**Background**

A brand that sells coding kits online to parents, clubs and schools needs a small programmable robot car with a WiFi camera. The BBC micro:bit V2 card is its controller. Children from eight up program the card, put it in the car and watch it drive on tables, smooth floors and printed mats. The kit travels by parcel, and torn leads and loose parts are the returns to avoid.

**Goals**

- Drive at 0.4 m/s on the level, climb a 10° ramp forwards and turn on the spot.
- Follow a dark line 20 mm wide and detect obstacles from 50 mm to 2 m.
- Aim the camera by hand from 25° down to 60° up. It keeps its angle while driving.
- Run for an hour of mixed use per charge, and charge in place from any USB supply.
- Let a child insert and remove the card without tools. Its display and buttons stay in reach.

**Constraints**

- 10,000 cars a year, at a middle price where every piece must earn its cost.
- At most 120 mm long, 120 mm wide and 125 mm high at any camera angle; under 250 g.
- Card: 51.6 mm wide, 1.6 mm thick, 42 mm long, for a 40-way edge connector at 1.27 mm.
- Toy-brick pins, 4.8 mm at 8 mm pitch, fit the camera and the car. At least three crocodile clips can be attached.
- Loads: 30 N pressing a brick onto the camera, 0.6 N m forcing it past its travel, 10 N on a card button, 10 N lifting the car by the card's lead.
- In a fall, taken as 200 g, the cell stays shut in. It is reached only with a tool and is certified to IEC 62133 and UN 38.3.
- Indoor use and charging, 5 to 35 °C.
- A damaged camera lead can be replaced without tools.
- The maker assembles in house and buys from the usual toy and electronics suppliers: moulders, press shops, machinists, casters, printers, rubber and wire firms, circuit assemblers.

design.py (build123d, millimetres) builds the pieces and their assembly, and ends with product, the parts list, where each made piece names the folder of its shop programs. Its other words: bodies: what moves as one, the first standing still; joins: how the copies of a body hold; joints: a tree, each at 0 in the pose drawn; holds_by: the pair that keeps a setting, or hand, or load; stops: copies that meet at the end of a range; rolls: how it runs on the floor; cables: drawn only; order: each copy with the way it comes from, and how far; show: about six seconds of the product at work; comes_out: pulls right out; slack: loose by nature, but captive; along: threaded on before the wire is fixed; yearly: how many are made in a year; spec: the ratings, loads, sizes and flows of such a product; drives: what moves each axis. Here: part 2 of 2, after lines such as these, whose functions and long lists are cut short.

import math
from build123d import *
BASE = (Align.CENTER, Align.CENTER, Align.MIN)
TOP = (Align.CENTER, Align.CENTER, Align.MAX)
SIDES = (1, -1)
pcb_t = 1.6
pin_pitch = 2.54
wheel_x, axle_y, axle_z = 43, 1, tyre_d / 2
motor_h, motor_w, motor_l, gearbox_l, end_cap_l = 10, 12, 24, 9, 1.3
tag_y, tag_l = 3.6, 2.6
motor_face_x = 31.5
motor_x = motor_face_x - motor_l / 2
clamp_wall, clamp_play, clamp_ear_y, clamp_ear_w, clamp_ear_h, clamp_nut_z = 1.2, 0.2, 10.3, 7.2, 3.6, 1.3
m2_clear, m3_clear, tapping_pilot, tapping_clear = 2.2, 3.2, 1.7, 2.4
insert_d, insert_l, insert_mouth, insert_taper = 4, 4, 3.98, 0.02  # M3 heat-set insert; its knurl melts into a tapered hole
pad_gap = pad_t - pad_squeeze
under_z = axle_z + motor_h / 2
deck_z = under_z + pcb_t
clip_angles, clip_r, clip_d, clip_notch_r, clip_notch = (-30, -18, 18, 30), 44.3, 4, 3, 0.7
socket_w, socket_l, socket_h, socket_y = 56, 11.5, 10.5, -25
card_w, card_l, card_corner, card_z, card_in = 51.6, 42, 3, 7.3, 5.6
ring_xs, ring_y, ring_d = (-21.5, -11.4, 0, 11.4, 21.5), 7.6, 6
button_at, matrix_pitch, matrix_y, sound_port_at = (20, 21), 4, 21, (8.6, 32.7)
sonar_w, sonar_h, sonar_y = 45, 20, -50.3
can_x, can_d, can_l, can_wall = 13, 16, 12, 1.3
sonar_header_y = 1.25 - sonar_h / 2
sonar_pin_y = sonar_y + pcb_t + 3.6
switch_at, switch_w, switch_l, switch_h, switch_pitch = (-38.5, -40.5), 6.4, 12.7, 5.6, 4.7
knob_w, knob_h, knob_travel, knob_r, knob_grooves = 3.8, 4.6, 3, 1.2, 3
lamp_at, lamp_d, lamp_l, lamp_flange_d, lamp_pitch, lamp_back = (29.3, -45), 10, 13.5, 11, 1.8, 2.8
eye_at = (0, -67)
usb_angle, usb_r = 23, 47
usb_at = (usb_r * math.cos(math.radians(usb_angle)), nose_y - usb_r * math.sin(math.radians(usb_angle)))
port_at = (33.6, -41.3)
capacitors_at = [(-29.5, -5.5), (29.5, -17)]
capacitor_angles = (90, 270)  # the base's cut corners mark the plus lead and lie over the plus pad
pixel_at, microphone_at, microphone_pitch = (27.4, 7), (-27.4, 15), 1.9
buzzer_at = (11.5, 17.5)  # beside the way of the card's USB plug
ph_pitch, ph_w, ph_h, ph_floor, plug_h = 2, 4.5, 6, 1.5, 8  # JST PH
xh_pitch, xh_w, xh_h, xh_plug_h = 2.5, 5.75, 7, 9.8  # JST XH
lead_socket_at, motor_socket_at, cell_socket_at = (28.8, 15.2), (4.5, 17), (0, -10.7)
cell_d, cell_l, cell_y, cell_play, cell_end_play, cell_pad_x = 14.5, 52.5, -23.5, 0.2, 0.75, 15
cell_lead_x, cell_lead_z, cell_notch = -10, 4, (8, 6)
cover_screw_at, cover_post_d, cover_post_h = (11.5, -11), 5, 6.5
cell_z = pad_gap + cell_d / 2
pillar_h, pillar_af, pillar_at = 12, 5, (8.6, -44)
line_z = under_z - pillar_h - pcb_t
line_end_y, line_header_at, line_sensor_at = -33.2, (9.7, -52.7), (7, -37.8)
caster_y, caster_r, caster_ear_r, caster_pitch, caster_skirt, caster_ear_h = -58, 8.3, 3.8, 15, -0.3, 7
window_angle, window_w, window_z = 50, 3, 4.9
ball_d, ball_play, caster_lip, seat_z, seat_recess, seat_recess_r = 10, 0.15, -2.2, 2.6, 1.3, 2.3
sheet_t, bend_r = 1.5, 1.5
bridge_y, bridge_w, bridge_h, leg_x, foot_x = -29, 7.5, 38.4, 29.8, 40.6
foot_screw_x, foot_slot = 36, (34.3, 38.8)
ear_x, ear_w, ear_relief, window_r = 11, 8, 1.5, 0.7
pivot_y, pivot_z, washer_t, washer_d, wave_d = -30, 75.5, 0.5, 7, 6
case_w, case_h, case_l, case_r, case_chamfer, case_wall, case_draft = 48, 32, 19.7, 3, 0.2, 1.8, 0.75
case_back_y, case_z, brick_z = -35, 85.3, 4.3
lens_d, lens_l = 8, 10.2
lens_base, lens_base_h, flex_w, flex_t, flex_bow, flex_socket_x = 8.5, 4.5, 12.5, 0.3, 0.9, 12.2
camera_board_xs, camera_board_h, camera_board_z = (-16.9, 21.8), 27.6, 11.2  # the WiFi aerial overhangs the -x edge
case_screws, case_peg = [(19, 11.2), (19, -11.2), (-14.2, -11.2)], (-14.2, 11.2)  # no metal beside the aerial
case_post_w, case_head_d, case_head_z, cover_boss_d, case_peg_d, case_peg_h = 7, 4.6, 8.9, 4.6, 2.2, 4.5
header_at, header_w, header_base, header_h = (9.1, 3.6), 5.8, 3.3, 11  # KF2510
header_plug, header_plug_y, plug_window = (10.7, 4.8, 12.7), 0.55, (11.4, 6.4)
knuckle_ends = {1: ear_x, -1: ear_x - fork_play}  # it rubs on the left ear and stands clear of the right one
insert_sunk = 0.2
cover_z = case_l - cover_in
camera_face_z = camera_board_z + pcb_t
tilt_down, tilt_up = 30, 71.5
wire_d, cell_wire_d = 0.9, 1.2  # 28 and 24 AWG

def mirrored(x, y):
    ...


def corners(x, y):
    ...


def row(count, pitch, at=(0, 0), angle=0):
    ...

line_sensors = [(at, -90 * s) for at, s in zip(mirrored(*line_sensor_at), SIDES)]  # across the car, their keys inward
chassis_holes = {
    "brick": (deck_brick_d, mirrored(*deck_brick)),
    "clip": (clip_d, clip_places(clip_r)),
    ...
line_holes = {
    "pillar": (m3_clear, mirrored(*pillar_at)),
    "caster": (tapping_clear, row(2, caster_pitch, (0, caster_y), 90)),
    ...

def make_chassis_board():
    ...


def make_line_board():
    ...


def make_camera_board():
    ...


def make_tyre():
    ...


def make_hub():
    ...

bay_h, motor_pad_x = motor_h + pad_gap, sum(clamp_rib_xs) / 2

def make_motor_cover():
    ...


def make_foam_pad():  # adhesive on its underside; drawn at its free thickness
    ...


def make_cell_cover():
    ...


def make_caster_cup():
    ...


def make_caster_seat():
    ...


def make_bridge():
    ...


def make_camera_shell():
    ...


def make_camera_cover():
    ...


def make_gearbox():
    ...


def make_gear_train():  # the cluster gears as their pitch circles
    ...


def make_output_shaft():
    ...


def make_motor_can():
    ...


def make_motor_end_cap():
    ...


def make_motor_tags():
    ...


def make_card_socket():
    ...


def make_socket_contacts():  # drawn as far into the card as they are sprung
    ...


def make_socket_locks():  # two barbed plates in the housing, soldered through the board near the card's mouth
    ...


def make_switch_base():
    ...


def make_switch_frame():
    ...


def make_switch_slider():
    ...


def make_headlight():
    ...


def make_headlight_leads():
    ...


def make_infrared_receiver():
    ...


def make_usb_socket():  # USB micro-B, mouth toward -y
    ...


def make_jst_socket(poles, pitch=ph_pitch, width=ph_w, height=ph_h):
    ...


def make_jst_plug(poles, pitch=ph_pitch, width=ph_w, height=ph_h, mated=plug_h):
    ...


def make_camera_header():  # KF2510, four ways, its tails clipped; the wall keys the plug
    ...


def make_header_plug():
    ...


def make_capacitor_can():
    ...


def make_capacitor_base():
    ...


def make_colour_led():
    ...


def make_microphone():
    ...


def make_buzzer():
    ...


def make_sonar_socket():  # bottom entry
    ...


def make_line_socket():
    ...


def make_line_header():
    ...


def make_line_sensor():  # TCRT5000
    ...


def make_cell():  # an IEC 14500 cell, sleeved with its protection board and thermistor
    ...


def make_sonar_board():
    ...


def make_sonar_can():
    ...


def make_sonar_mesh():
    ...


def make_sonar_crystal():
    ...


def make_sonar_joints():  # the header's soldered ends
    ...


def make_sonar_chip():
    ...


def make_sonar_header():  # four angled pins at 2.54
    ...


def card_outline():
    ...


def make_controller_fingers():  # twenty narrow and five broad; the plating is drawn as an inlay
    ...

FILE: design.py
def make_controller():
    with BuildPart() as card:
        with BuildSketch():
            add(card_outline())
        extrude(amount=pcb_t)
        add(make_controller_fingers(), mode=Mode.SUBTRACT)
        with Locations(*[(x, y, pcb_t) for x, y in mirrored(*button_at)]):
            Cylinder(1.7, 4.3, align=BASE)
        # underneath: battery socket, USB socket, reset button, speaker and two chips
        for x, y, size in ((-18, 38, (8, 7.6, 5.4)), (0, 39.5, (7.5, 5, 2.5)), (-9.5, 38, (6, 6, 2.5)), (0, 21, (11, 11, 2.8)), (14, 27, (7, 7, 0.9)), (-16, 25, (5, 5, 0.9))):
            with Locations((x, y)):
                Box(*size, align=TOP)
    return card.part


def make_controller_ring():
    with BuildPart() as ring:
        Cylinder(ring_d / 2, pcb_t, align=BASE)
        Hole(clip_d / 2)
    return ring.part


def make_controller_button():
    with BuildPart() as button:
        Box(6, 6, 3.2, align=BASE)
        with Locations(*corners(2.2, 3.5)):
            Box(0.8, 1.4, 0.8, align=BASE)
        with Locations(*[(x, y, 3.2) for x, y in corners(2.1, 2.1)]):
            Cylinder(0.5, 0.3, align=BASE)
        Hole(1.7)
    return button.part


def make_controller_matrix():
    with BuildPart() as matrix:
        with GridLocations(matrix_pitch, matrix_pitch, 5, 5):
            Box(0.9, 1.9, 0.6, align=BASE)
    return matrix.part


# ---- Bought: lens unit and its socket, on the camera board's front

def make_lens_unit():
    with BuildPart() as lens:
        with Locations((0, 0, pad_gap)):
            Box(lens_base, lens_base, lens_base_h - pad_gap, align=BASE)
            Cylinder(lens_d / 2, lens_l - pad_gap, align=BASE)
        chamfer(lens.edges().group_by(Axis.Z)[-1], 0.3)
        with Locations((0, 0, lens_l)):
            Cone(1.3, 2.6, 0.4, align=TOP, mode=Mode.SUBTRACT)
            Hole(1.3, 1)
            with PolarLocations(lens_d / 2, 6):
                Box(1.2, 1, 0.6, align=TOP, mode=Mode.SUBTRACT)
        with BuildPart():  # 24-way flexible tail; its slack bow lets the cover's collar centre the lens
            root, mouth, end = lens_base / 2 - 0.2, flex_socket_x - 4.2, flex_socket_x + 0.5
            with BuildSketch(Plane.XZ):
                with BuildLine():
                    for z in (0, flex_t):
                        ThreePointArc((root, pad_gap + z), ((root + mouth) / 2, 0.5 + flex_bow + z), (mouth, 0.5 + z))
                    Line((root, pad_gap), (root, pad_gap + flex_t))
                    Polyline((mouth, 0.5), (end, 0.5), (end, 0.5 + flex_t), (mouth, 0.5 + flex_t))
                make_face()
            extrude(amount=flex_w / 2, both=True)
            with BuildSketch():
                half = [(root, 3), (mouth - 1.5, 3), (mouth, flex_w / 2), (end, flex_w / 2)]
                Polygon(*[(x, -y) for x, y in half], *reversed(half), align=None)
            extrude(amount=lens_base_h, mode=Mode.INTERSECT)
    return lens.part


def make_lens_glass():
    with BuildPart() as glass:
        with Locations((0, 0, lens_l - 1)):
            Cylinder(1.3, 0.8, align=BASE)
        fillet(glass.edges().group_by(Axis.Z)[-1], 0.4)
    return glass.part


def make_flex_socket():  # 24 ways at 0.5
    with BuildPart() as socket:
        with Locations((-1.3, 0)):
            Box(5.4, 16, 2, align=BASE)
        with Locations((0.5, 0, 0.5)):
            Box(5, flex_w + 0.1, flex_t - 0.03, align=(Align.MAX, Align.CENTER, Align.MIN), mode=Mode.SUBTRACT)  # its contacts are sprung against the tail
    return socket.part


# ---- Bought: fasteners

def make_pan_screw(d, length, head_d, head_h, point=0):
    with BuildPart() as screw:
        Cylinder(head_d / 2, head_h, align=BASE)
        fillet(screw.edges().group_by(Axis.Z)[-1], 0.55 * head_h)
        Cylinder(d / 2, length, align=TOP)
        chamfer(screw.edges().group_by(Axis.Z)[0], point or 0.12 * d)
        for angle in (0, 90):
            with BuildSketch(Plane.XZ.rotated((0, 0, angle))):
                Polygon((-0.15 * d, 0.3 * head_h), (0.15 * d, 0.3 * head_h), (0.5 * d, head_h), (-0.5 * d, head_h), align=None)
            extrude(amount=0.1 * d, both=True, mode=Mode.SUBTRACT)
    return screw.part


def make_nut(d, across, height, collar=0):
    with BuildPart() as nut:
        with BuildSketch():
            RegularPolygon(across / 2, 6, major_radius=False)
        extrude(amount=height)
        if collar:
            Cylinder(across / 2 - 0.15, height + collar, align=BASE)
            chamfer(nut.edges().group_by(Axis.Z)[-1], 0.4)
        Hole(d / 2)
    return nut.part


def make_washer(d):  # M3; a wave washer is drawn as a plain ring of its height when set
    with BuildPart() as washer:
        Cylinder(d / 2, washer_t, align=BASE)
        Hole(m3_clear / 2)
    return washer.part


def make_insert():
    with BuildPart() as insert:
        Cylinder(insert_d / 2, insert_l, align=TOP)
        Hole(1.5)
    return insert.part


# ---- Places

def on_deck(at, angle=0, up=0):
    return Location((*at, deck_z + up), angle)


def hanging(at, z=under_z, angle=0):
    return Location((*at, z), angle) * Rot(0, 180, 0)


def along_x(s, x, y, z):
    """A piece whose own z points outward on that side."""
    return Location((s * x, y, z)) * Rot(0, s * 90, 0)


in_case = Location((0, case_back_y, case_z)) * Rot(90, 0, 0)
on_sonar = Location((0, sonar_y, deck_z + sonar_h / 2)) * Rot(90, 0, 0)
on_card = on_deck((0, socket_y - card_in), up=card_z)
on_camera_board = in_case * Pos(0, 0, camera_face_z) * Rot(0, 0, 180)
header_place = in_case * hanging(header_at, camera_board_z)
at_ball = Location((0, caster_y, ball_d / 2))
pivot_out = ear_x + sheet_t

if __name__ == "__main__":
    gearbox, gear_train, can, end_cap, tags, shaft = make_gearbox(), make_gear_train(), make_motor_can(), make_motor_end_cap(), make_motor_tags(), make_output_shaft()
    hub, tyre, motor_cover, sensor = make_hub(), make_tyre(), make_motor_cover(), make_line_sensor()
    lamp, lamp_leads, capacitor, capacitor_base, pixel = make_headlight(), make_headlight_leads(), make_capacitor_can(), make_capacitor_base(), make_colour_led()
    socket_2, socket_4, plug_2, plug_4 = make_jst_socket(2), make_jst_socket(4), make_jst_plug(2), make_jst_plug(4)
    sonar_can, sonar_mesh, sonar_chip, ring, button = make_sonar_can(), make_sonar_mesh(), make_sonar_chip(), make_controller_ring(), make_controller_button()
    m2x6, m3x6, m3x8 = make_pan_screw(2, 6, 4, 1.6), *(make_pan_screw(3, length, 5.6, 2.4) for length in (6, 8))
    tapping_6, tapping_9 = (make_pan_screw(2.2, length, 4.2, 1.8, 0.8) for length in (6.5, 9.5))
    m2_nut, pillar, washer, wave_washer = make_nut(2, 4, 1.6, 0.6), make_nut(3, pillar_af, pillar_h), make_washer(washer_d), make_washer(wave_d)
    insert, foam_pad = make_insert(), make_foam_pad()
    motor_covers = [hanging((s * motor_x, axle_y), angle=90 + s * 90) for s in SIDES]
    motors = [along_x(s, motor_face_x, axle_y, axle_z) for s in SIDES]
    wheels = [along_x(s, wheel_x, axle_y, axle_z) for s in SIDES]
    motor_sockets = [hanging(at) for at in mirrored(*motor_socket_at)]
    pillar_ends = [on_deck(at) for at in mirrored(*pillar_at)] + [hanging(at, line_z) for at in mirrored(*pillar_at)]
    assembly = Compound(children=[
        Location((0, 0, under_z)) * make_chassis_board(),  # Chassis board-1
        on_deck((0, socket_y)) * make_card_socket(),  # Card socket-1
        on_deck((0, socket_y)) * make_socket_contacts(),  # Socket contacts-1
        on_deck((0, socket_y)) * make_socket_locks(),  # Socket locks-1
        on_deck(switch_at) * make_switch_base(),  # Switch base-1
        on_deck(switch_at) * make_switch_frame(),  # Switch frame-1
        on_deck((switch_at[0], switch_at[1] + knob_travel / 2)) * make_switch_slider(),  # Switch slider-1
        *[on_deck(at) * lamp for at in mirrored(*lamp_at)],  # Headlight
        *[on_deck(at) * lamp_leads for at in mirrored(*lamp_at)],  # Headlight leads
        on_deck(eye_at) * make_infrared_receiver(),  # Infrared receiver-1
        on_deck(usb_at, 90 - usb_angle) * make_usb_socket(),  # USB socket-1
        on_deck(port_at) * socket_4,  # Four-way socket-1
        on_deck(lead_socket_at, 90) * socket_4,  # Four-way socket-2
        *[on_deck(at, angle) * capacitor for at, angle in zip(capacitors_at, capacitor_angles)],  # Capacitor can
        *[on_deck(at, angle) * capacitor_base for at, angle in zip(capacitors_at, capacitor_angles)],  # Capacitor base
        *[on_deck(at) * pixel for at in mirrored(*pixel_at)],  # Colour LED
        on_deck(microphone_at) * make_microphone(),  # Microphone-1
        on_deck(buzzer_at) * make_buzzer(),  # Buzzer-1
        hanging((0, sonar_pin_y)) * make_sonar_socket(),  # Sonar socket-1
        hanging(line_header_at) * make_line_socket(),  # Line socket-1
        *[place * socket_2 for place in motor_sockets],  # Motor socket
        *[place * plug_2 for place in motor_sockets],  # Motor plug
        hanging(cell_socket_at) * make_jst_socket(3, xh_pitch, xh_w, xh_h),  # Cell socket-1
        hanging(cell_socket_at) * make_jst_plug(3, xh_pitch, xh_w, xh_h, xh_plug_h),  # Cell plug-1
        along_x(1, 0, cell_y, under_z - cell_z) * make_cell(),  # Cell-1
        hanging((0, cell_y)) * make_cell_cover(),  # Cell cover-1
        on_deck(cover_screw_at) * tapping_6,  # Cover screw-1
        *[place * Pos(motor_pad_x, 0, bay_h) * Rot(180, 0, 0) * foam_pad for place in motor_covers],  # Motor pad
        *[hanging(at) * foam_pad for at in mirrored(cell_pad_x, cell_y)],  # Cell pad
        *[place * gearbox for place in motors],  # Gearbox
        *[place * gear_train for place in motors],  # Gear train
        *[place * can for place in motors],  # Motor can
        *[place * end_cap for place in motors],  # Motor end cap
        *[place * tags for place in motors],  # Motor tags
        *[place * shaft for place in motors],  # Output shaft
        *[place * motor_cover for place in motor_covers],  # Motor cover
        *[on_deck(at) * m2x6 for at in chassis_holes["clamp"][1]],  # Motor screw
        *[hanging(at, under_z - clamp_nut_z) * m2_nut for at in chassis_holes["clamp"][1]],  # Motor nut
        *[place * hub for place in wheels],  # Hub
        *[place * Rot(0, 0, 6) * tyre for place in wheels],  # Tyre
        *[hanging(at) * pillar for at in mirrored(*pillar_at)],  # Pillar
        *[place * wave_washer for place in pillar_ends],  # Pillar washer
        *[place * Pos(0, 0, washer_t) * m3x6 for place in pillar_ends],  # Pillar screw
        Location((0, 0, line_z)) * make_line_board(),  # Line board-1
        Location((*line_header_at, line_z + pcb_t)) * make_line_header(),  # Line header-1
        *[hanging(at, line_z, angle) * sensor for at, angle in line_sensors],  # Line sensor
        at_ball * Rot(0, 0, 90 - window_angle) * make_caster_cup(),  # Caster cup-1
        at_ball * Rot(0, 0, 90 - window_angle) * make_caster_seat(),  # Caster seat-1
        at_ball * Sphere(ball_d / 2),  # Caster ball-1
        *[Location((*at, line_z + pcb_t)) * tapping_6 for at in line_holes["caster"][1]],  # Caster screw
        on_deck((0, bridge_y)) * make_bridge(),  # Bridge-1
        *[on_deck(at, up=sheet_t) * m3x8 for at in mirrored(foot_screw_x, bridge_y)],  # Bridge screw
        *[Location((*at, under_z)) * insert for at in mirrored(foot_screw_x, bridge_y)],  # Bridge insert
        in_case * make_camera_shell(),  # Camera shell-1
        in_case * Pos(0, 0, cover_z) * make_camera_cover(),  # Camera cover-1
        in_case * Pos(0, 0, camera_board_z) * make_camera_board(),  # Camera board-1
        on_camera_board * make_lens_unit(),  # Lens unit-1
        on_camera_board * make_lens_glass(),  # Lens glass-1
        on_camera_board * Pos(0, 0, pad_gap) * Rot(180, 0, 0) * foam_pad,  # Lens pad-1
        on_camera_board * Pos(flex_socket_x, 0) * make_flex_socket(),  # Flex socket-1
        header_place * make_camera_header(),  # Camera header-1
        header_place * make_header_plug(),  # Header plug-1
        on_deck(lead_socket_at, 90) * plug_4,  # Camera plug-1
        *[in_case * hanging(at, case_head_z) * tapping_9 for at in case_screws],  # Case screw
        *[along_x(s, knuckle_ends[s] - insert_sunk, pivot_y, pivot_z) * insert for s in SIDES],  # Pivot insert
        *[along_x(s, pivot_out, pivot_y, pivot_z) * washer for s in SIDES],  # Plain washer
        *[along_x(s, pivot_out + washer_t, pivot_y, pivot_z) * wave_washer for s in SIDES],  # Wave washer
        *[along_x(s, pivot_out + 2 * washer_t, pivot_y, pivot_z) * m3x8 for s in SIDES],  # Pivot screw
        on_sonar * make_sonar_board(),  # Sonar board-1
        *[on_sonar * Pos(s * can_x, 0) * sonar_can for s in SIDES],  # Sonar can
        *[on_sonar * Pos(s * can_x, 0) * sonar_mesh for s in SIDES],  # Sonar mesh
        on_sonar * Pos(0, sonar_h / 2 - 2.6) * make_sonar_crystal(),  # Sonar crystal-1
        *[on_sonar * Pos(x, 2.5, -pcb_t) * sonar_chip for x, _ in row(3, can_x + 2)],  # Sonar chip
        on_sonar * Pos(0, sonar_header_y, -pcb_t) * make_sonar_header(),  # Sonar header-1
        on_sonar * Pos(0, sonar_header_y) * make_sonar_joints(),  # Sonar joints-1
        on_card * make_controller(),  # Controller-1
        on_card * make_controller_fingers(),  # Controller fingers-1
        *[on_card * Pos(x, ring_y) * ring for x in ring_xs],  # Controller ring
        *[on_card * Pos(*at, pcb_t) * button for at in mirrored(*button_at)],  # Controller button
        on_card * Pos(0, matrix_y, pcb_t) * make_controller_matrix(),  # Controller matrix-1
    ])


def copies(name, count):
    return [f"{name}-{i + 1}" for i in range(count)]


def unit(name, parts):
    """The parts of one bought unit: (piece, finish, material, grams)."""
    return {piece: {"bought": name, "finish": finish, "material": material, "grams": grams} for piece, finish, material, grams in parts}


def part(piece, name, finish, material, grams):
    return unit(name, [(piece, finish, material, grams)])


def sems(name, screw, length, washers):
    """An M3 pan-head screw that is sold with its washers captive."""
    parts = unit(name, [(screw, "zinc steel", "steel", 0.8), *[(piece, "zinc steel", material, 0.1) for piece, material in washers]])
    parts[screw]["threads"] = [{"male": True, "d": 3, "pitch": 0.5, "from": [0, 0, 0], "to": [0, 0, -length]}]
    return parts


pieces = {
    "Chassis board": {"folder": "chassis_board", "material": "FR4", "finish": "#1b1c20 plastic"},
    "Line board": {"folder": "line_board", "material": "FR4", "finish": "#1b1c20 plastic"},
    "Camera board": {"folder": "camera_board", "material": "FR4", "finish": "#1b1c20 plastic"},
    "Hub": {"folder": "hub", "material": "ABS", "finish": "white plastic"},
    "Tyre": {"folder": "tyre", "material": "rubber NR", "finish": "black rubber"},
    "Motor cover": {"folder": "motor_cover", "material": "ABS", "finish": "white plastic"},
    "Cell cover": {"folder": "cell_cover", "material": "ABS", "finish": "black plastic"},
    **{name: {"folder": "foam_pad", "material": "foam", "finish": "black foam"} for name in ("Motor pad", "Cell pad", "Lens pad")},
    "Caster cup": {"folder": "caster_cup", "material": "ABS", "finish": "white plastic"},
    "Caster seat": {"folder": "caster_seat", "material": "acetal (POM)", "finish": "white plastic"},
    "Bridge": {"folder": "bridge", "material": "mild steel S235", "finish": "white paint"},
    "Camera shell": {"folder": "camera_shell", "material": "ABS", "finish": "#1478e0 plastic"},
    "Camera cover": {"folder": "camera_cover", "material": "ABS", "finish": "white plastic"},
    **unit("N20 gear motor 30:1, 3.7 V, 333 rpm, 22 mN m and 0.71 A stalled", [
        ("Gearbox", "brass", "brass", 2.4), ("Gear train", "steel", "steel", 0.8), ("Motor can", "zinc steel", "steel", 5.4),
        ("Motor end cap", "black plastic", "PA6", 0.2), ("Motor tags", "brass", "brass", 0.02), ("Output shaft", "steel", "steel", 0.7)]),
    **unit("micro:bit V2 controller, 3.3 V", [
        ("Controller", "#26262e plastic", "FR4", 8.1), ("Controller fingers", "brass", "brass", 0.1), ("Controller ring", "brass", "brass", 0.02),
        ("Controller button", "stainless steel", "steel", 0.3), ("Controller matrix", "#f3c9c9 plastic", "PC", 0.1)]),
    **unit("HC-SR04 ultrasonic module, 3.3 to 5 V, 15 mA", [
        ("Sonar board", "#1460b4 plastic", "FR4", 2.8), ("Sonar can", "aluminium", "aluminium", 2), ("Sonar mesh", "black plastic", "PA6", 0.2),
        ("Sonar crystal", "stainless steel", "steel", 0.5), ("Sonar chip", "black plastic", "PBT-GF30", 0.15), ("Sonar header", "black plastic", "PBT-GF30", 0.3),
        ("Sonar joints", "stainless steel", "brass", 0.02)]),
    **unit("micro:bit edge connector, right angle, 40 ways at 1.27, with two board locks", [
        ("Card socket", "#202127 plastic", "PBT-GF30", 6), ("Socket contacts", "stainless steel", "phosphor bronze", 1), ("Socket locks", "stainless steel", "brass", 0.1)]),
    **unit("slide switch SS12D10 with detent, 3 A", [("Switch base", "black plastic", "bakelite", 0.6), ("Switch frame", "stainless steel", "steel", 0.6), ("Switch slider", "black plastic", "PA6", 0.3)]),
    **unit("RGB LED 10 mm, common anode, 3 x 15 mA", [("Headlight", "clear", "acrylic", 1), ("Headlight leads", "stainless steel", "steel", 0.2)]),
    **unit("electrolytic capacitor 220 uF 10 V, 6.3 x 5.8", [("Capacitor can", "aluminium", "aluminium", 0.3), ("Capacitor base", "black plastic", "PBT-GF30", 0.05)]),
    **unit("OV2640 camera module, 2 megapixels, 24-way tail", [("Lens unit", "black plastic", "PC", 1.1), ("Lens glass", "#d0204a plastic", "glass", 0.02)]),
    **part("Cell", "Li-ion cell 14500, 3.7 V 800 mAh, 3 A, with protection circuit, NTC thermistor 10k B3435 and three-wire lead", "#1f5fd0 plastic", "steel", 20),
    **part("Cell socket", "JST B3B-XH-A socket, 3 A", "white plastic", "PA6", 0.35),
    **part("Cell plug", "JST XHP-3 plug on a 24 AWG lead, 3 A", "white plastic", "PA6", 0.5),
    **part("Camera header", "KF2510 connector, pin header 1 x 4 at 2.54 with friction lock, 2 A", "white plastic", "PA6", 0.4),
    **part("Header plug", "KF2510 connector, plug with four crimp terminals on a 28 AWG lead, 2 A", "white plastic", "PA6", 0.7),
    **part("Infrared receiver", "infrared receiver TSOP38238, 38 kHz", "black plastic", "PC", 0.4),
    **part("USB socket", "USB micro-B socket, 5 V 1.8 A", "stainless steel", "steel", 0.3),
    **part("Four-way socket", "JST B4B-PH-K socket, 2 A", "white plastic", "PA6", 0.25),
    **part("Motor socket", "JST B2B-PH-K socket, 2 A", "white plastic", "PA6", 0.15),
    **part("Motor plug", "JST PHR-2 plug on a 28 AWG lead, 2 A", "white plastic", "PA6", 0.2),
    **part("Camera plug", "JST PHR-4 plug on a 28 AWG lead, 2 A", "white plastic", "PA6", 0.5),
    **part("Colour LED", "addressable LED WS2812B, 3.5 to 5.3 V, input high from 0.7 of its supply", "white plastic", "PA6", 0.1),
    **part("Microphone", "electret microphone 4.5 x 2.2", "black plastic", "aluminium", 0.1),
    **part("Buzzer", "magnetic buzzer MLT-5020, 5 x 5 x 2, 3 V 100 mA", "black plastic", "PBT-GF30", 0.1),
    **part("Sonar socket", "bottom-entry pin socket 1 x 4 at 2.54", "black plastic", "PBT-GF30", 0.35),
    **part("Line socket", "pin socket 2 x 2 at 2.54", "black plastic", "PBT-GF30", 0.35),
    **part("Line header", "pin header 2 x 2 at 2.54", "black plastic", "PBT-GF30", 0.25),
    **part("Line sensor", "reflective infrared sensor TCRT5000", "black plastic", "PC", 0.35),
    **part("Flex socket", "FPC connector FH12, 24 ways at 0.5", "#e8dfc8 plastic", "PBT-GF30", 0.3),
    "Pillar": {"bought": "hexagon stand-off M3 x 12, tapped through", "finish": "brass", "material": "brass", "grams": 1.5,
               "threads": [{"male": False, "d": 3, "pitch": 0.5, "from": [0, 0, 0], "to": [0, 0, pillar_h]}]},
    "Caster ball": {"bought": "BALL 10"},
    "Motor screw": {"bought": "ISO7045 M2x6"},
    "Motor nut": {"bought": "ISO10511 M2"},
    **sems("sems pan-head screw M3x6 with captive wave washer 6 x 0.4", "Pillar screw", 6, [("Pillar washer", "spring steel")]),
    "Bridge screw": {"bought": "ISO7045 M3x8"},
    "Bridge insert": {"bought": "INSERT M3x4"},
    "Cover screw": {"bought": "TAPPING 2.2x6.5"},
    "Caster screw": {"bought": "TAPPING 2.2x6.5"},
    "Case screw": {"bought": "TAPPING 2.2x9.5"},
    **sems("sems pan-head screw M3x8 with thread-locking patch, captive wave washer 6 x 0.4 and plain washer 7 x 0.5", "Pivot screw", 8, [("Wave washer", "spring steel"), ("Plain washer", "steel")]),
    "Pivot insert": {"bought": "INSERT M3x4"},
}

drive_run = 110
UP, DOWN, FRONT, REAR = [0, 0, 1], [0, 0, -1], [0, -1, 0], [0, 1, 0]
on_top = ["Socket contacts-1", "Socket locks-1", "Switch base-1", *copies("Headlight leads", 2), "Infrared receiver-1", "USB socket-1", *copies("Four-way socket", 2),
          *copies("Capacitor base", 2), *copies("Colour LED", 2), "Microphone-1", "Buzzer-1"]
underneath = ["Sonar socket-1", "Line socket-1", "Cell socket-1", *copies("Motor socket", 2)]
sonar = ["Sonar board-1", *copies("Sonar can", 2), *copies("Sonar mesh", 2), "Sonar crystal-1", *copies("Sonar chip", 3), "Sonar header-1", "Sonar joints-1"]
controller = ["Controller-1", "Controller fingers-1", *copies("Controller ring", 5), *copies("Controller button", 2), "Controller matrix-1"]


def put(names, way, travel):
    return {"put": [names] if isinstance(names, str) else names, "from": way, "travel": travel}


def gearmotor(n):
    return [f"{name}-{n}" for name in ("Gearbox", "Gear train", "Motor can", "Motor end cap", "Motor tags", "Output shaft")]


def wheel_steps(n, s):
    return [{"group": f"wheel {n}", "steps": [{"put": [f"Hub-{n}"]}, put(f"Tyre-{n}", [s, 0, 0], 20)]}, put(f"@wheel {n}", [s, 0, 0], 20)]


def cover_steps(n):
    return [{"group": f"motor cover {n}", "steps": [{"put": [f"Motor cover-{n}"]}, put(f"Motor pad-{n}", UP, 15)]}, put(f"@motor cover {n}", DOWN, 20)]


def motor_wire(s, front, colour):
    """From a motor tag down and back into its pole of the plug."""
    x, y, low = s * (motor_face_x - motor_l - tag_l + 0.8), axle_y + (-tag_y if front else tag_y), axle_z - (10.5 if front else 8)
    pole = s * (motor_socket_at[0] + (-1 if front else 1) * ph_pitch / 2)
    return {"d": wire_d, "finish": colour, "through": [
        ["chassis", [x, y, axle_z - 0.75], DOWN], ["chassis", [x, y, low + 4.5], DOWN], ["chassis", [(x + pole) / 2, (y + motor_socket_at[1]) / 2, low - 1.5], REAR],
        ["chassis", [pole, motor_socket_at[1], under_z - plug_h], UP]]}


def cell_wire(k, colour):
    """From the cell through the cover's notch, and down and back into its pole of the plug."""
    x, (pole, y), top = cell_lead_x + k * xh_pitch, (cell_socket_at[0] + k * xh_pitch, cell_socket_at[1]), under_z - xh_plug_h
    skin = cell_y + math.sqrt((cell_d / 2) ** 2 - (cell_z - cell_lead_z) ** 2)
    return {"d": cell_wire_d, "finish": colour, "through": [
        ["chassis", [x, skin, under_z - cell_lead_z], REAR], ["chassis", [x, y - 4, under_z - cell_lead_z], REAR], ["chassis", [x, y, top], DOWN],
        ["chassis", [(x + pole) / 2, y + k * cell_wire_d, top - abs(cell_lead_x) / 2], [1, 0, 0]], ["chassis", [pole, y, top], UP]]}


def camera_wire(k, colour):
    """From the plug on the camera's back over the flange, and in a hanging loop above the card to the deck; the loop pays out as the camera tilts down."""
    x, y, z = header_at[0] + k * pin_pitch, case_back_y - camera_board_z + header_base + header_plug[2], case_z + header_at[1]
    to_x, to_y = lead_socket_at[0], lead_socket_at[1] - k * ph_pitch
    return {"d": wire_d, "finish": colour, "through": [
        ["camera", [x, y, z], REAR], ["camera", [x, y + 2, z], REAR],
        ["chassis", [x, -9, 67], DOWN], ["chassis", [x + 1, 4 - k, 50 - k], [0.4, 0.9, 0.2]], ["chassis", [to_x, to_y, 45], DOWN], ["chassis", [to_x, to_y, deck_z + plug_h], DOWN]]}


product = {
    "name": "Programmable camera robot car",
    "yearly": 10000,
    "pieces": pieces,
    "bodies": {
        "chassis": ["Chassis board-1"],
        "left wheel": ["Output shaft-1", "Hub-1", "Tyre-1"],
        "right wheel": ["Output shaft-2", "Hub-2", "Tyre-2"],
        "ball": ["Caster ball-1"],
        "camera": ["Camera shell-1", "Camera cover-1", "Camera board-1", "Lens unit-1", "Lens glass-1", "Lens pad-1", "Flex socket-1", "Camera header-1", "Header plug-1",
                   *copies("Case screw", 3), *copies("Pivot screw", 2), *copies("Pivot insert", 2), *copies("Wave washer", 2), *copies("Plain washer", 2)],
        "card": controller,
        "slider": ["Switch slider-1"],
    },
    "joins": [
        *[[name, "Chassis board-1", "solder"] for name in on_top + underneath],
        *[[name, "Line board-1", "solder"] for name in ("Line header-1", *copies("Line sensor", 2))],
        *[[name, "Camera board-1", "solder"] for name in ("Flex socket-1", "Camera header-1")],
        ["Caster seat-1", "Caster cup-1", "snap"],
        ["Lens pad-1", "Lens unit-1", "glue"],
        *[[f"Motor pad-{n}", f"Motor cover-{n}", "glue"] for n in (1, 2)],
        *[[f"Cell pad-{n}", "Chassis board-1", "glue"] for n in (1, 2)],
        *[[f"{name} insert-{n}", piece, "press"] for name, piece in (("Bridge", "Cell cover-1"), ("Pivot", "Camera shell-1")) for n in (1, 2)],  # pressed in hot
        *[[f"Pivot screw-{n}", f"Pivot insert-{n}", "glue"] for n in (1, 2)],  # the screw's patch of medium thread-locker, which a screwdriver undoes
        *[[f"Hub-{n}", f"Output shaft-{n}", "press"] for n in (1, 2)],
        *[[f"Tyre-{n}", f"Hub-{n}", "press"] for n in (1, 2)],  # stretched over the rim, which its lips hold
        *[[f"Motor plug-{n}", f"Motor socket-{n}", "press"] for n in (1, 2)],
        ["Lens unit-1", "Flex socket-1", "press"],  # by its tail only: the lens unit is not stuck to the board
        ["Header plug-1", "Camera header-1", "press"],
        ["Camera plug-1", "Four-way socket-2", "press"],
        ["Cell plug-1", "Cell socket-1", "press"],
        ["Line header-1", "Line socket-1", "press"],
        ["Sonar header-1", "Sonar socket-1", "press"],
    ],
    "joints": [
        {"name": "left wheel", "type": "hinge", "on": "chassis", "moves": "left wheel", "at": [wheel_x, axle_y, axle_z], "axis": [1, 0, 0]},
        {"name": "right wheel", "type": "hinge", "on": "chassis", "moves": "right wheel", "at": [-wheel_x, axle_y, axle_z], "axis": [1, 0, 0]},
        {"name": "caster", "type": "ball", "on": "chassis", "moves": "ball", "at": [0, caster_y, ball_d / 2], "axis": [1, 0, 0], "slack": True},
        {"name": "tilt", "type": "hinge", "on": "chassis", "moves": "camera", "at": [0, pivot_y, pivot_z], "axis": [-1, 0, 0], "range": [-tilt_down, tilt_up],
         "holds_by": ["Camera shell-1", "Bridge-1"]},
        {"name": "card", "type": "slide", "on": "chassis", "moves": "card", "at": [0, socket_y, deck_z + card_z], "axis": REAR, "range": [0, card_l], "comes_out": True,
         "holds_by": ["Socket contacts-1", "Controller fingers-1"]},
        {"name": "power", "type": "slide", "on": "chassis", "moves": "slider", "at": [*switch_at, deck_z + switch_h], "axis": FRONT, "range": [0, knob_travel],
         "holds_by": ["Switch slider-1", "Switch base-1"]},
    ],
    "stops": [
        {"joint": "tilt", "at": -tilt_down, "between": ["Camera shell-1", "Bridge-1"]},
        {"joint": "tilt", "at": tilt_up, "between": ["Camera shell-1", "Bridge-1"]},
        {"joint": "card", "at": 0, "between": ["Controller-1", "Card socket-1"]},
        {"joint": "power", "at": 0, "between": ["Switch slider-1", "Switch frame-1"]},
        {"joint": "power", "at": knob_travel, "between": ["Switch slider-1", "Switch frame-1"]},
    ],
    "drives": [{"joint": joint, "by": [f"Gearbox-{n}", f"Output shaft-{n}"], "rated": 0.0072, "peak": 0.018, "speed": 2000, "brake": False} for n, joint in ((1, "left wheel"), (2, "right wheel"))],
    "rolls": {"along": FRONT, "wheels": [["left wheel", "Tyre-1"], ["right wheel", "Tyre-2"]]},
    # Supply rails
    #   VBUS  5 V, 0.3 A: USB socket -> TP4056 charger (0.25 A, from 2 to 44 C by the thermistor in the cell's sleeve) -> fuse -> cell.
    #   VSW   3.7 V, up to 1.5 A driving, 2.2 A with both motors stalled: protected cell (3 A) -> keyed XH plug (3 A) -> resettable fuse (holds 2 A, trips at 4) -> slide switch (3 A),
    #         which is the only stop and cuts the drives and all but the charger. It feeds the motor driver (from 2.7 V), the colour LEDs, the step-up and the 3.3 V regulator.
    #         The helper ramps the motors up, down and through reversal; only a stall of both pulls the rail down by 0.5 V, to 3.2 V.
    #   +5V   0.4 A: MT3608 step-up from VSW (2 V and up) -> camera and headlights.
    #   +3V3  0.2 A: AP2112 from VSW, losing 0.1 V, so 3.1 V in that stall -> STM8 helper, sonar, line board, infrared receiver, microphone, buzzer.
    #   CARD  3.1 V, 0.05 A: +3V3 -> BAT60A Schottky diode -> micro:bit. A card on its own USB lead feeds nothing in the car.
    # Loads and inputs
    #   Motors: a DRV8847 (two bridges of 0.7 A, chopping at 0.68 A) on VSW, woken and pulsed by the helper -> PH socket (2 A) -> red and black wire. No brakes or encoders.
    #   Behind 1.2 ohm of bridge and shunt a motor stalls at 0.58 A and 18 mN m.
    #   Stall: each bridge's shunt -> an analogue input of the helper, whose fixed program shuts a bridge that draws over 0.3 A for a second.
    #   Camera, 0.25 A: +5V, ground and a serial link to the micro:bit's P1 and P9 -> four-wire lead.
    #   Sonar: P16 and P15 -> its socket. Line sensors: comparator on the line board -> pin header -> P13 and P14.
    #   Infrared receiver P8, microphone P2, buzzer P0, colour LEDs P12, headlights by the helper: tracks of the chassis.
    "cables": [
        *[motor_wire(s, front, colour) for s in SIDES for front, colour in ((True, "red plastic"), (False, "black plastic"))],
        *[cell_wire(k, colour) for k, colour in ((1, "red plastic"), (0, "black plastic"), (-1, "white plastic"))],
        *[camera_wire(k, colour) for (k, _), colour in zip(row(4, 1), ("white plastic", "yellow plastic", "black plastic", "red plastic"))],
    ],

    "order": [
        {"put": ["Chassis board-1"]},
        put([*copies("Colour LED", 2), "Buzzer-1", "USB socket-1", "Microphone-1"], UP, 10),
        *[put([f"Capacitor base-{n}", f"Capacitor can-{n}"], UP, 10) for n in (1, 2)],
        put(["Card socket-1", "Socket contacts-1", "Socket locks-1"], UP, 15),
        put(["Infrared receiver-1", *copies("Four-way socket", 2)], UP, 15),
        put(["Switch base-1", "Switch frame-1", "Switch slider-1"], UP, 15),
        *[put([f"Headlight-{n}", f"Headlight leads-{n}"], UP, 15) for n in (1, 2)],
        put(underneath, DOWN, 15),
        *[put(gearmotor(n), DOWN, 20) for n in (1, 2)],
        *cover_steps(1), *cover_steps(2),
        put(copies("Motor nut", 4), DOWN, 15),
        put(copies("Motor screw", 4), UP, 15),
        put(copies("Motor plug", 2), DOWN, 15),
        put(copies("Cell pad", 2), DOWN, 10),
        put("Cell-1", DOWN, 20),
        put("Cell plug-1", DOWN, 15),
        {"group": "cell cover", "steps": [{"put": ["Cell cover-1"]}, put(copies("Bridge insert", 2), UP, 10)]},
        put("@cell cover", DOWN, 20),
        put("Cover screw-1", UP, 12),
        put("Bridge-1", UP, 20),
        put(copies("Bridge screw", 2), UP, 15),
        {"group": "line unit", "steps": [
            {"put": ["Line board-1"]},
            put("Line header-1", UP, 10),
            put(copies("Line sensor", 2), DOWN, 10),
            {"group": "caster", "steps": [{"put": ["Caster cup-1"]}, put("Caster ball-1", UP, 15), put("Caster seat-1", UP, 10)]},
            put("@caster", DOWN, 10),
            put(copies("Caster screw", 2), UP, 12)]},
        put(copies("Pillar", 2), DOWN, 15),
        *[put([f"Pillar screw-{n}", f"Pillar washer-{n}"], UP, 15) for n in (1, 2)],
        put("@line unit", DOWN, 20),
        *[put([f"Pillar screw-{n}", f"Pillar washer-{n}"], DOWN, 15) for n in (3, 4)],
        *wheel_steps(1, 1), *wheel_steps(2, -1),
        {"group": "camera", "steps": [
            {"put": ["Camera shell-1"]},
            put("Pivot insert-1", [1, 0, 0], 8), put("Pivot insert-2", [-1, 0, 0], 8),
            {"group": "camera works", "steps": [
                {"put": ["Camera board-1"]}, put("Flex socket-1", FRONT, 10), put("Camera header-1", REAR, 10),
                {"group": "lens", "steps": [{"put": ["Lens unit-1", "Lens glass-1"]}, put("Lens pad-1", REAR, 5)]},
                put("@lens", [1, 0, 0], 6)]},
            put("@camera works", FRONT, 20),
            put("Camera cover-1", FRONT, 15),
            put(copies("Case screw", 3), REAR, 25)]},
        put("@camera", FRONT, 15),
        *[put([f"{name}-{n}" for name in ("Pivot screw", "Wave washer", "Plain washer")], [s, 0, 0], 15) for n, s in ((1, 1), (2, -1))],
        put("Header plug-1", REAR, 15),
        put("Camera plug-1", UP, 10),
        {"put": sonar, "path": [[0, 0, 15], [0, -30, 0]]},
        put(controller, REAR, 45),
    ],
    "show": [
        {"light": True, "seconds": 0.5},
        {"move": {"roll": drive_run, "caster.turn": math.degrees(2 * drive_run / ball_d)}, "seconds": 1.5},
        {"move": {"tilt": -28}, "seconds": 0.8},
        {"move": {"tilt": 35}, "seconds": 1.2},
        {"move": {"tilt": 0}, "seconds": 0.6},
        {"move": {"roll": 0, "caster.turn": 0}, "seconds": 1.5},
    ],
    "spec": {
        "size": [103, 109, 101],
        "grams": 190,
        "volts": 3.7, "watts": 2.8, "run_hours": 1,
        "loads": [  # a brick pressed into the case, the camera forced against a stop, a hard press on a button, the card lifted by its lead, the cell in a fall
            {"on": "Camera shell-1", "newtons": 30, "way": DOWN, "at": [0, case_back_y - brick_z, case_z + case_h / 2]},
            {"joint": "tilt", "newton_metres": 0.6},
            {"on": "Controller-1", "newtons": 10, "way": DOWN, "at": [button_at[0], socket_y - card_in + button_at[1], deck_z + card_z + pcb_t]},
            {"on": "Controller-1", "newtons": 10, "way": UP, "at": [0, socket_y - card_in + card_l, deck_z + card_z]},
            {"on": "Cell-1", "newtons": 40, "way": DOWN, "at": [0, cell_y, under_z - cell_z]}],
    },
}
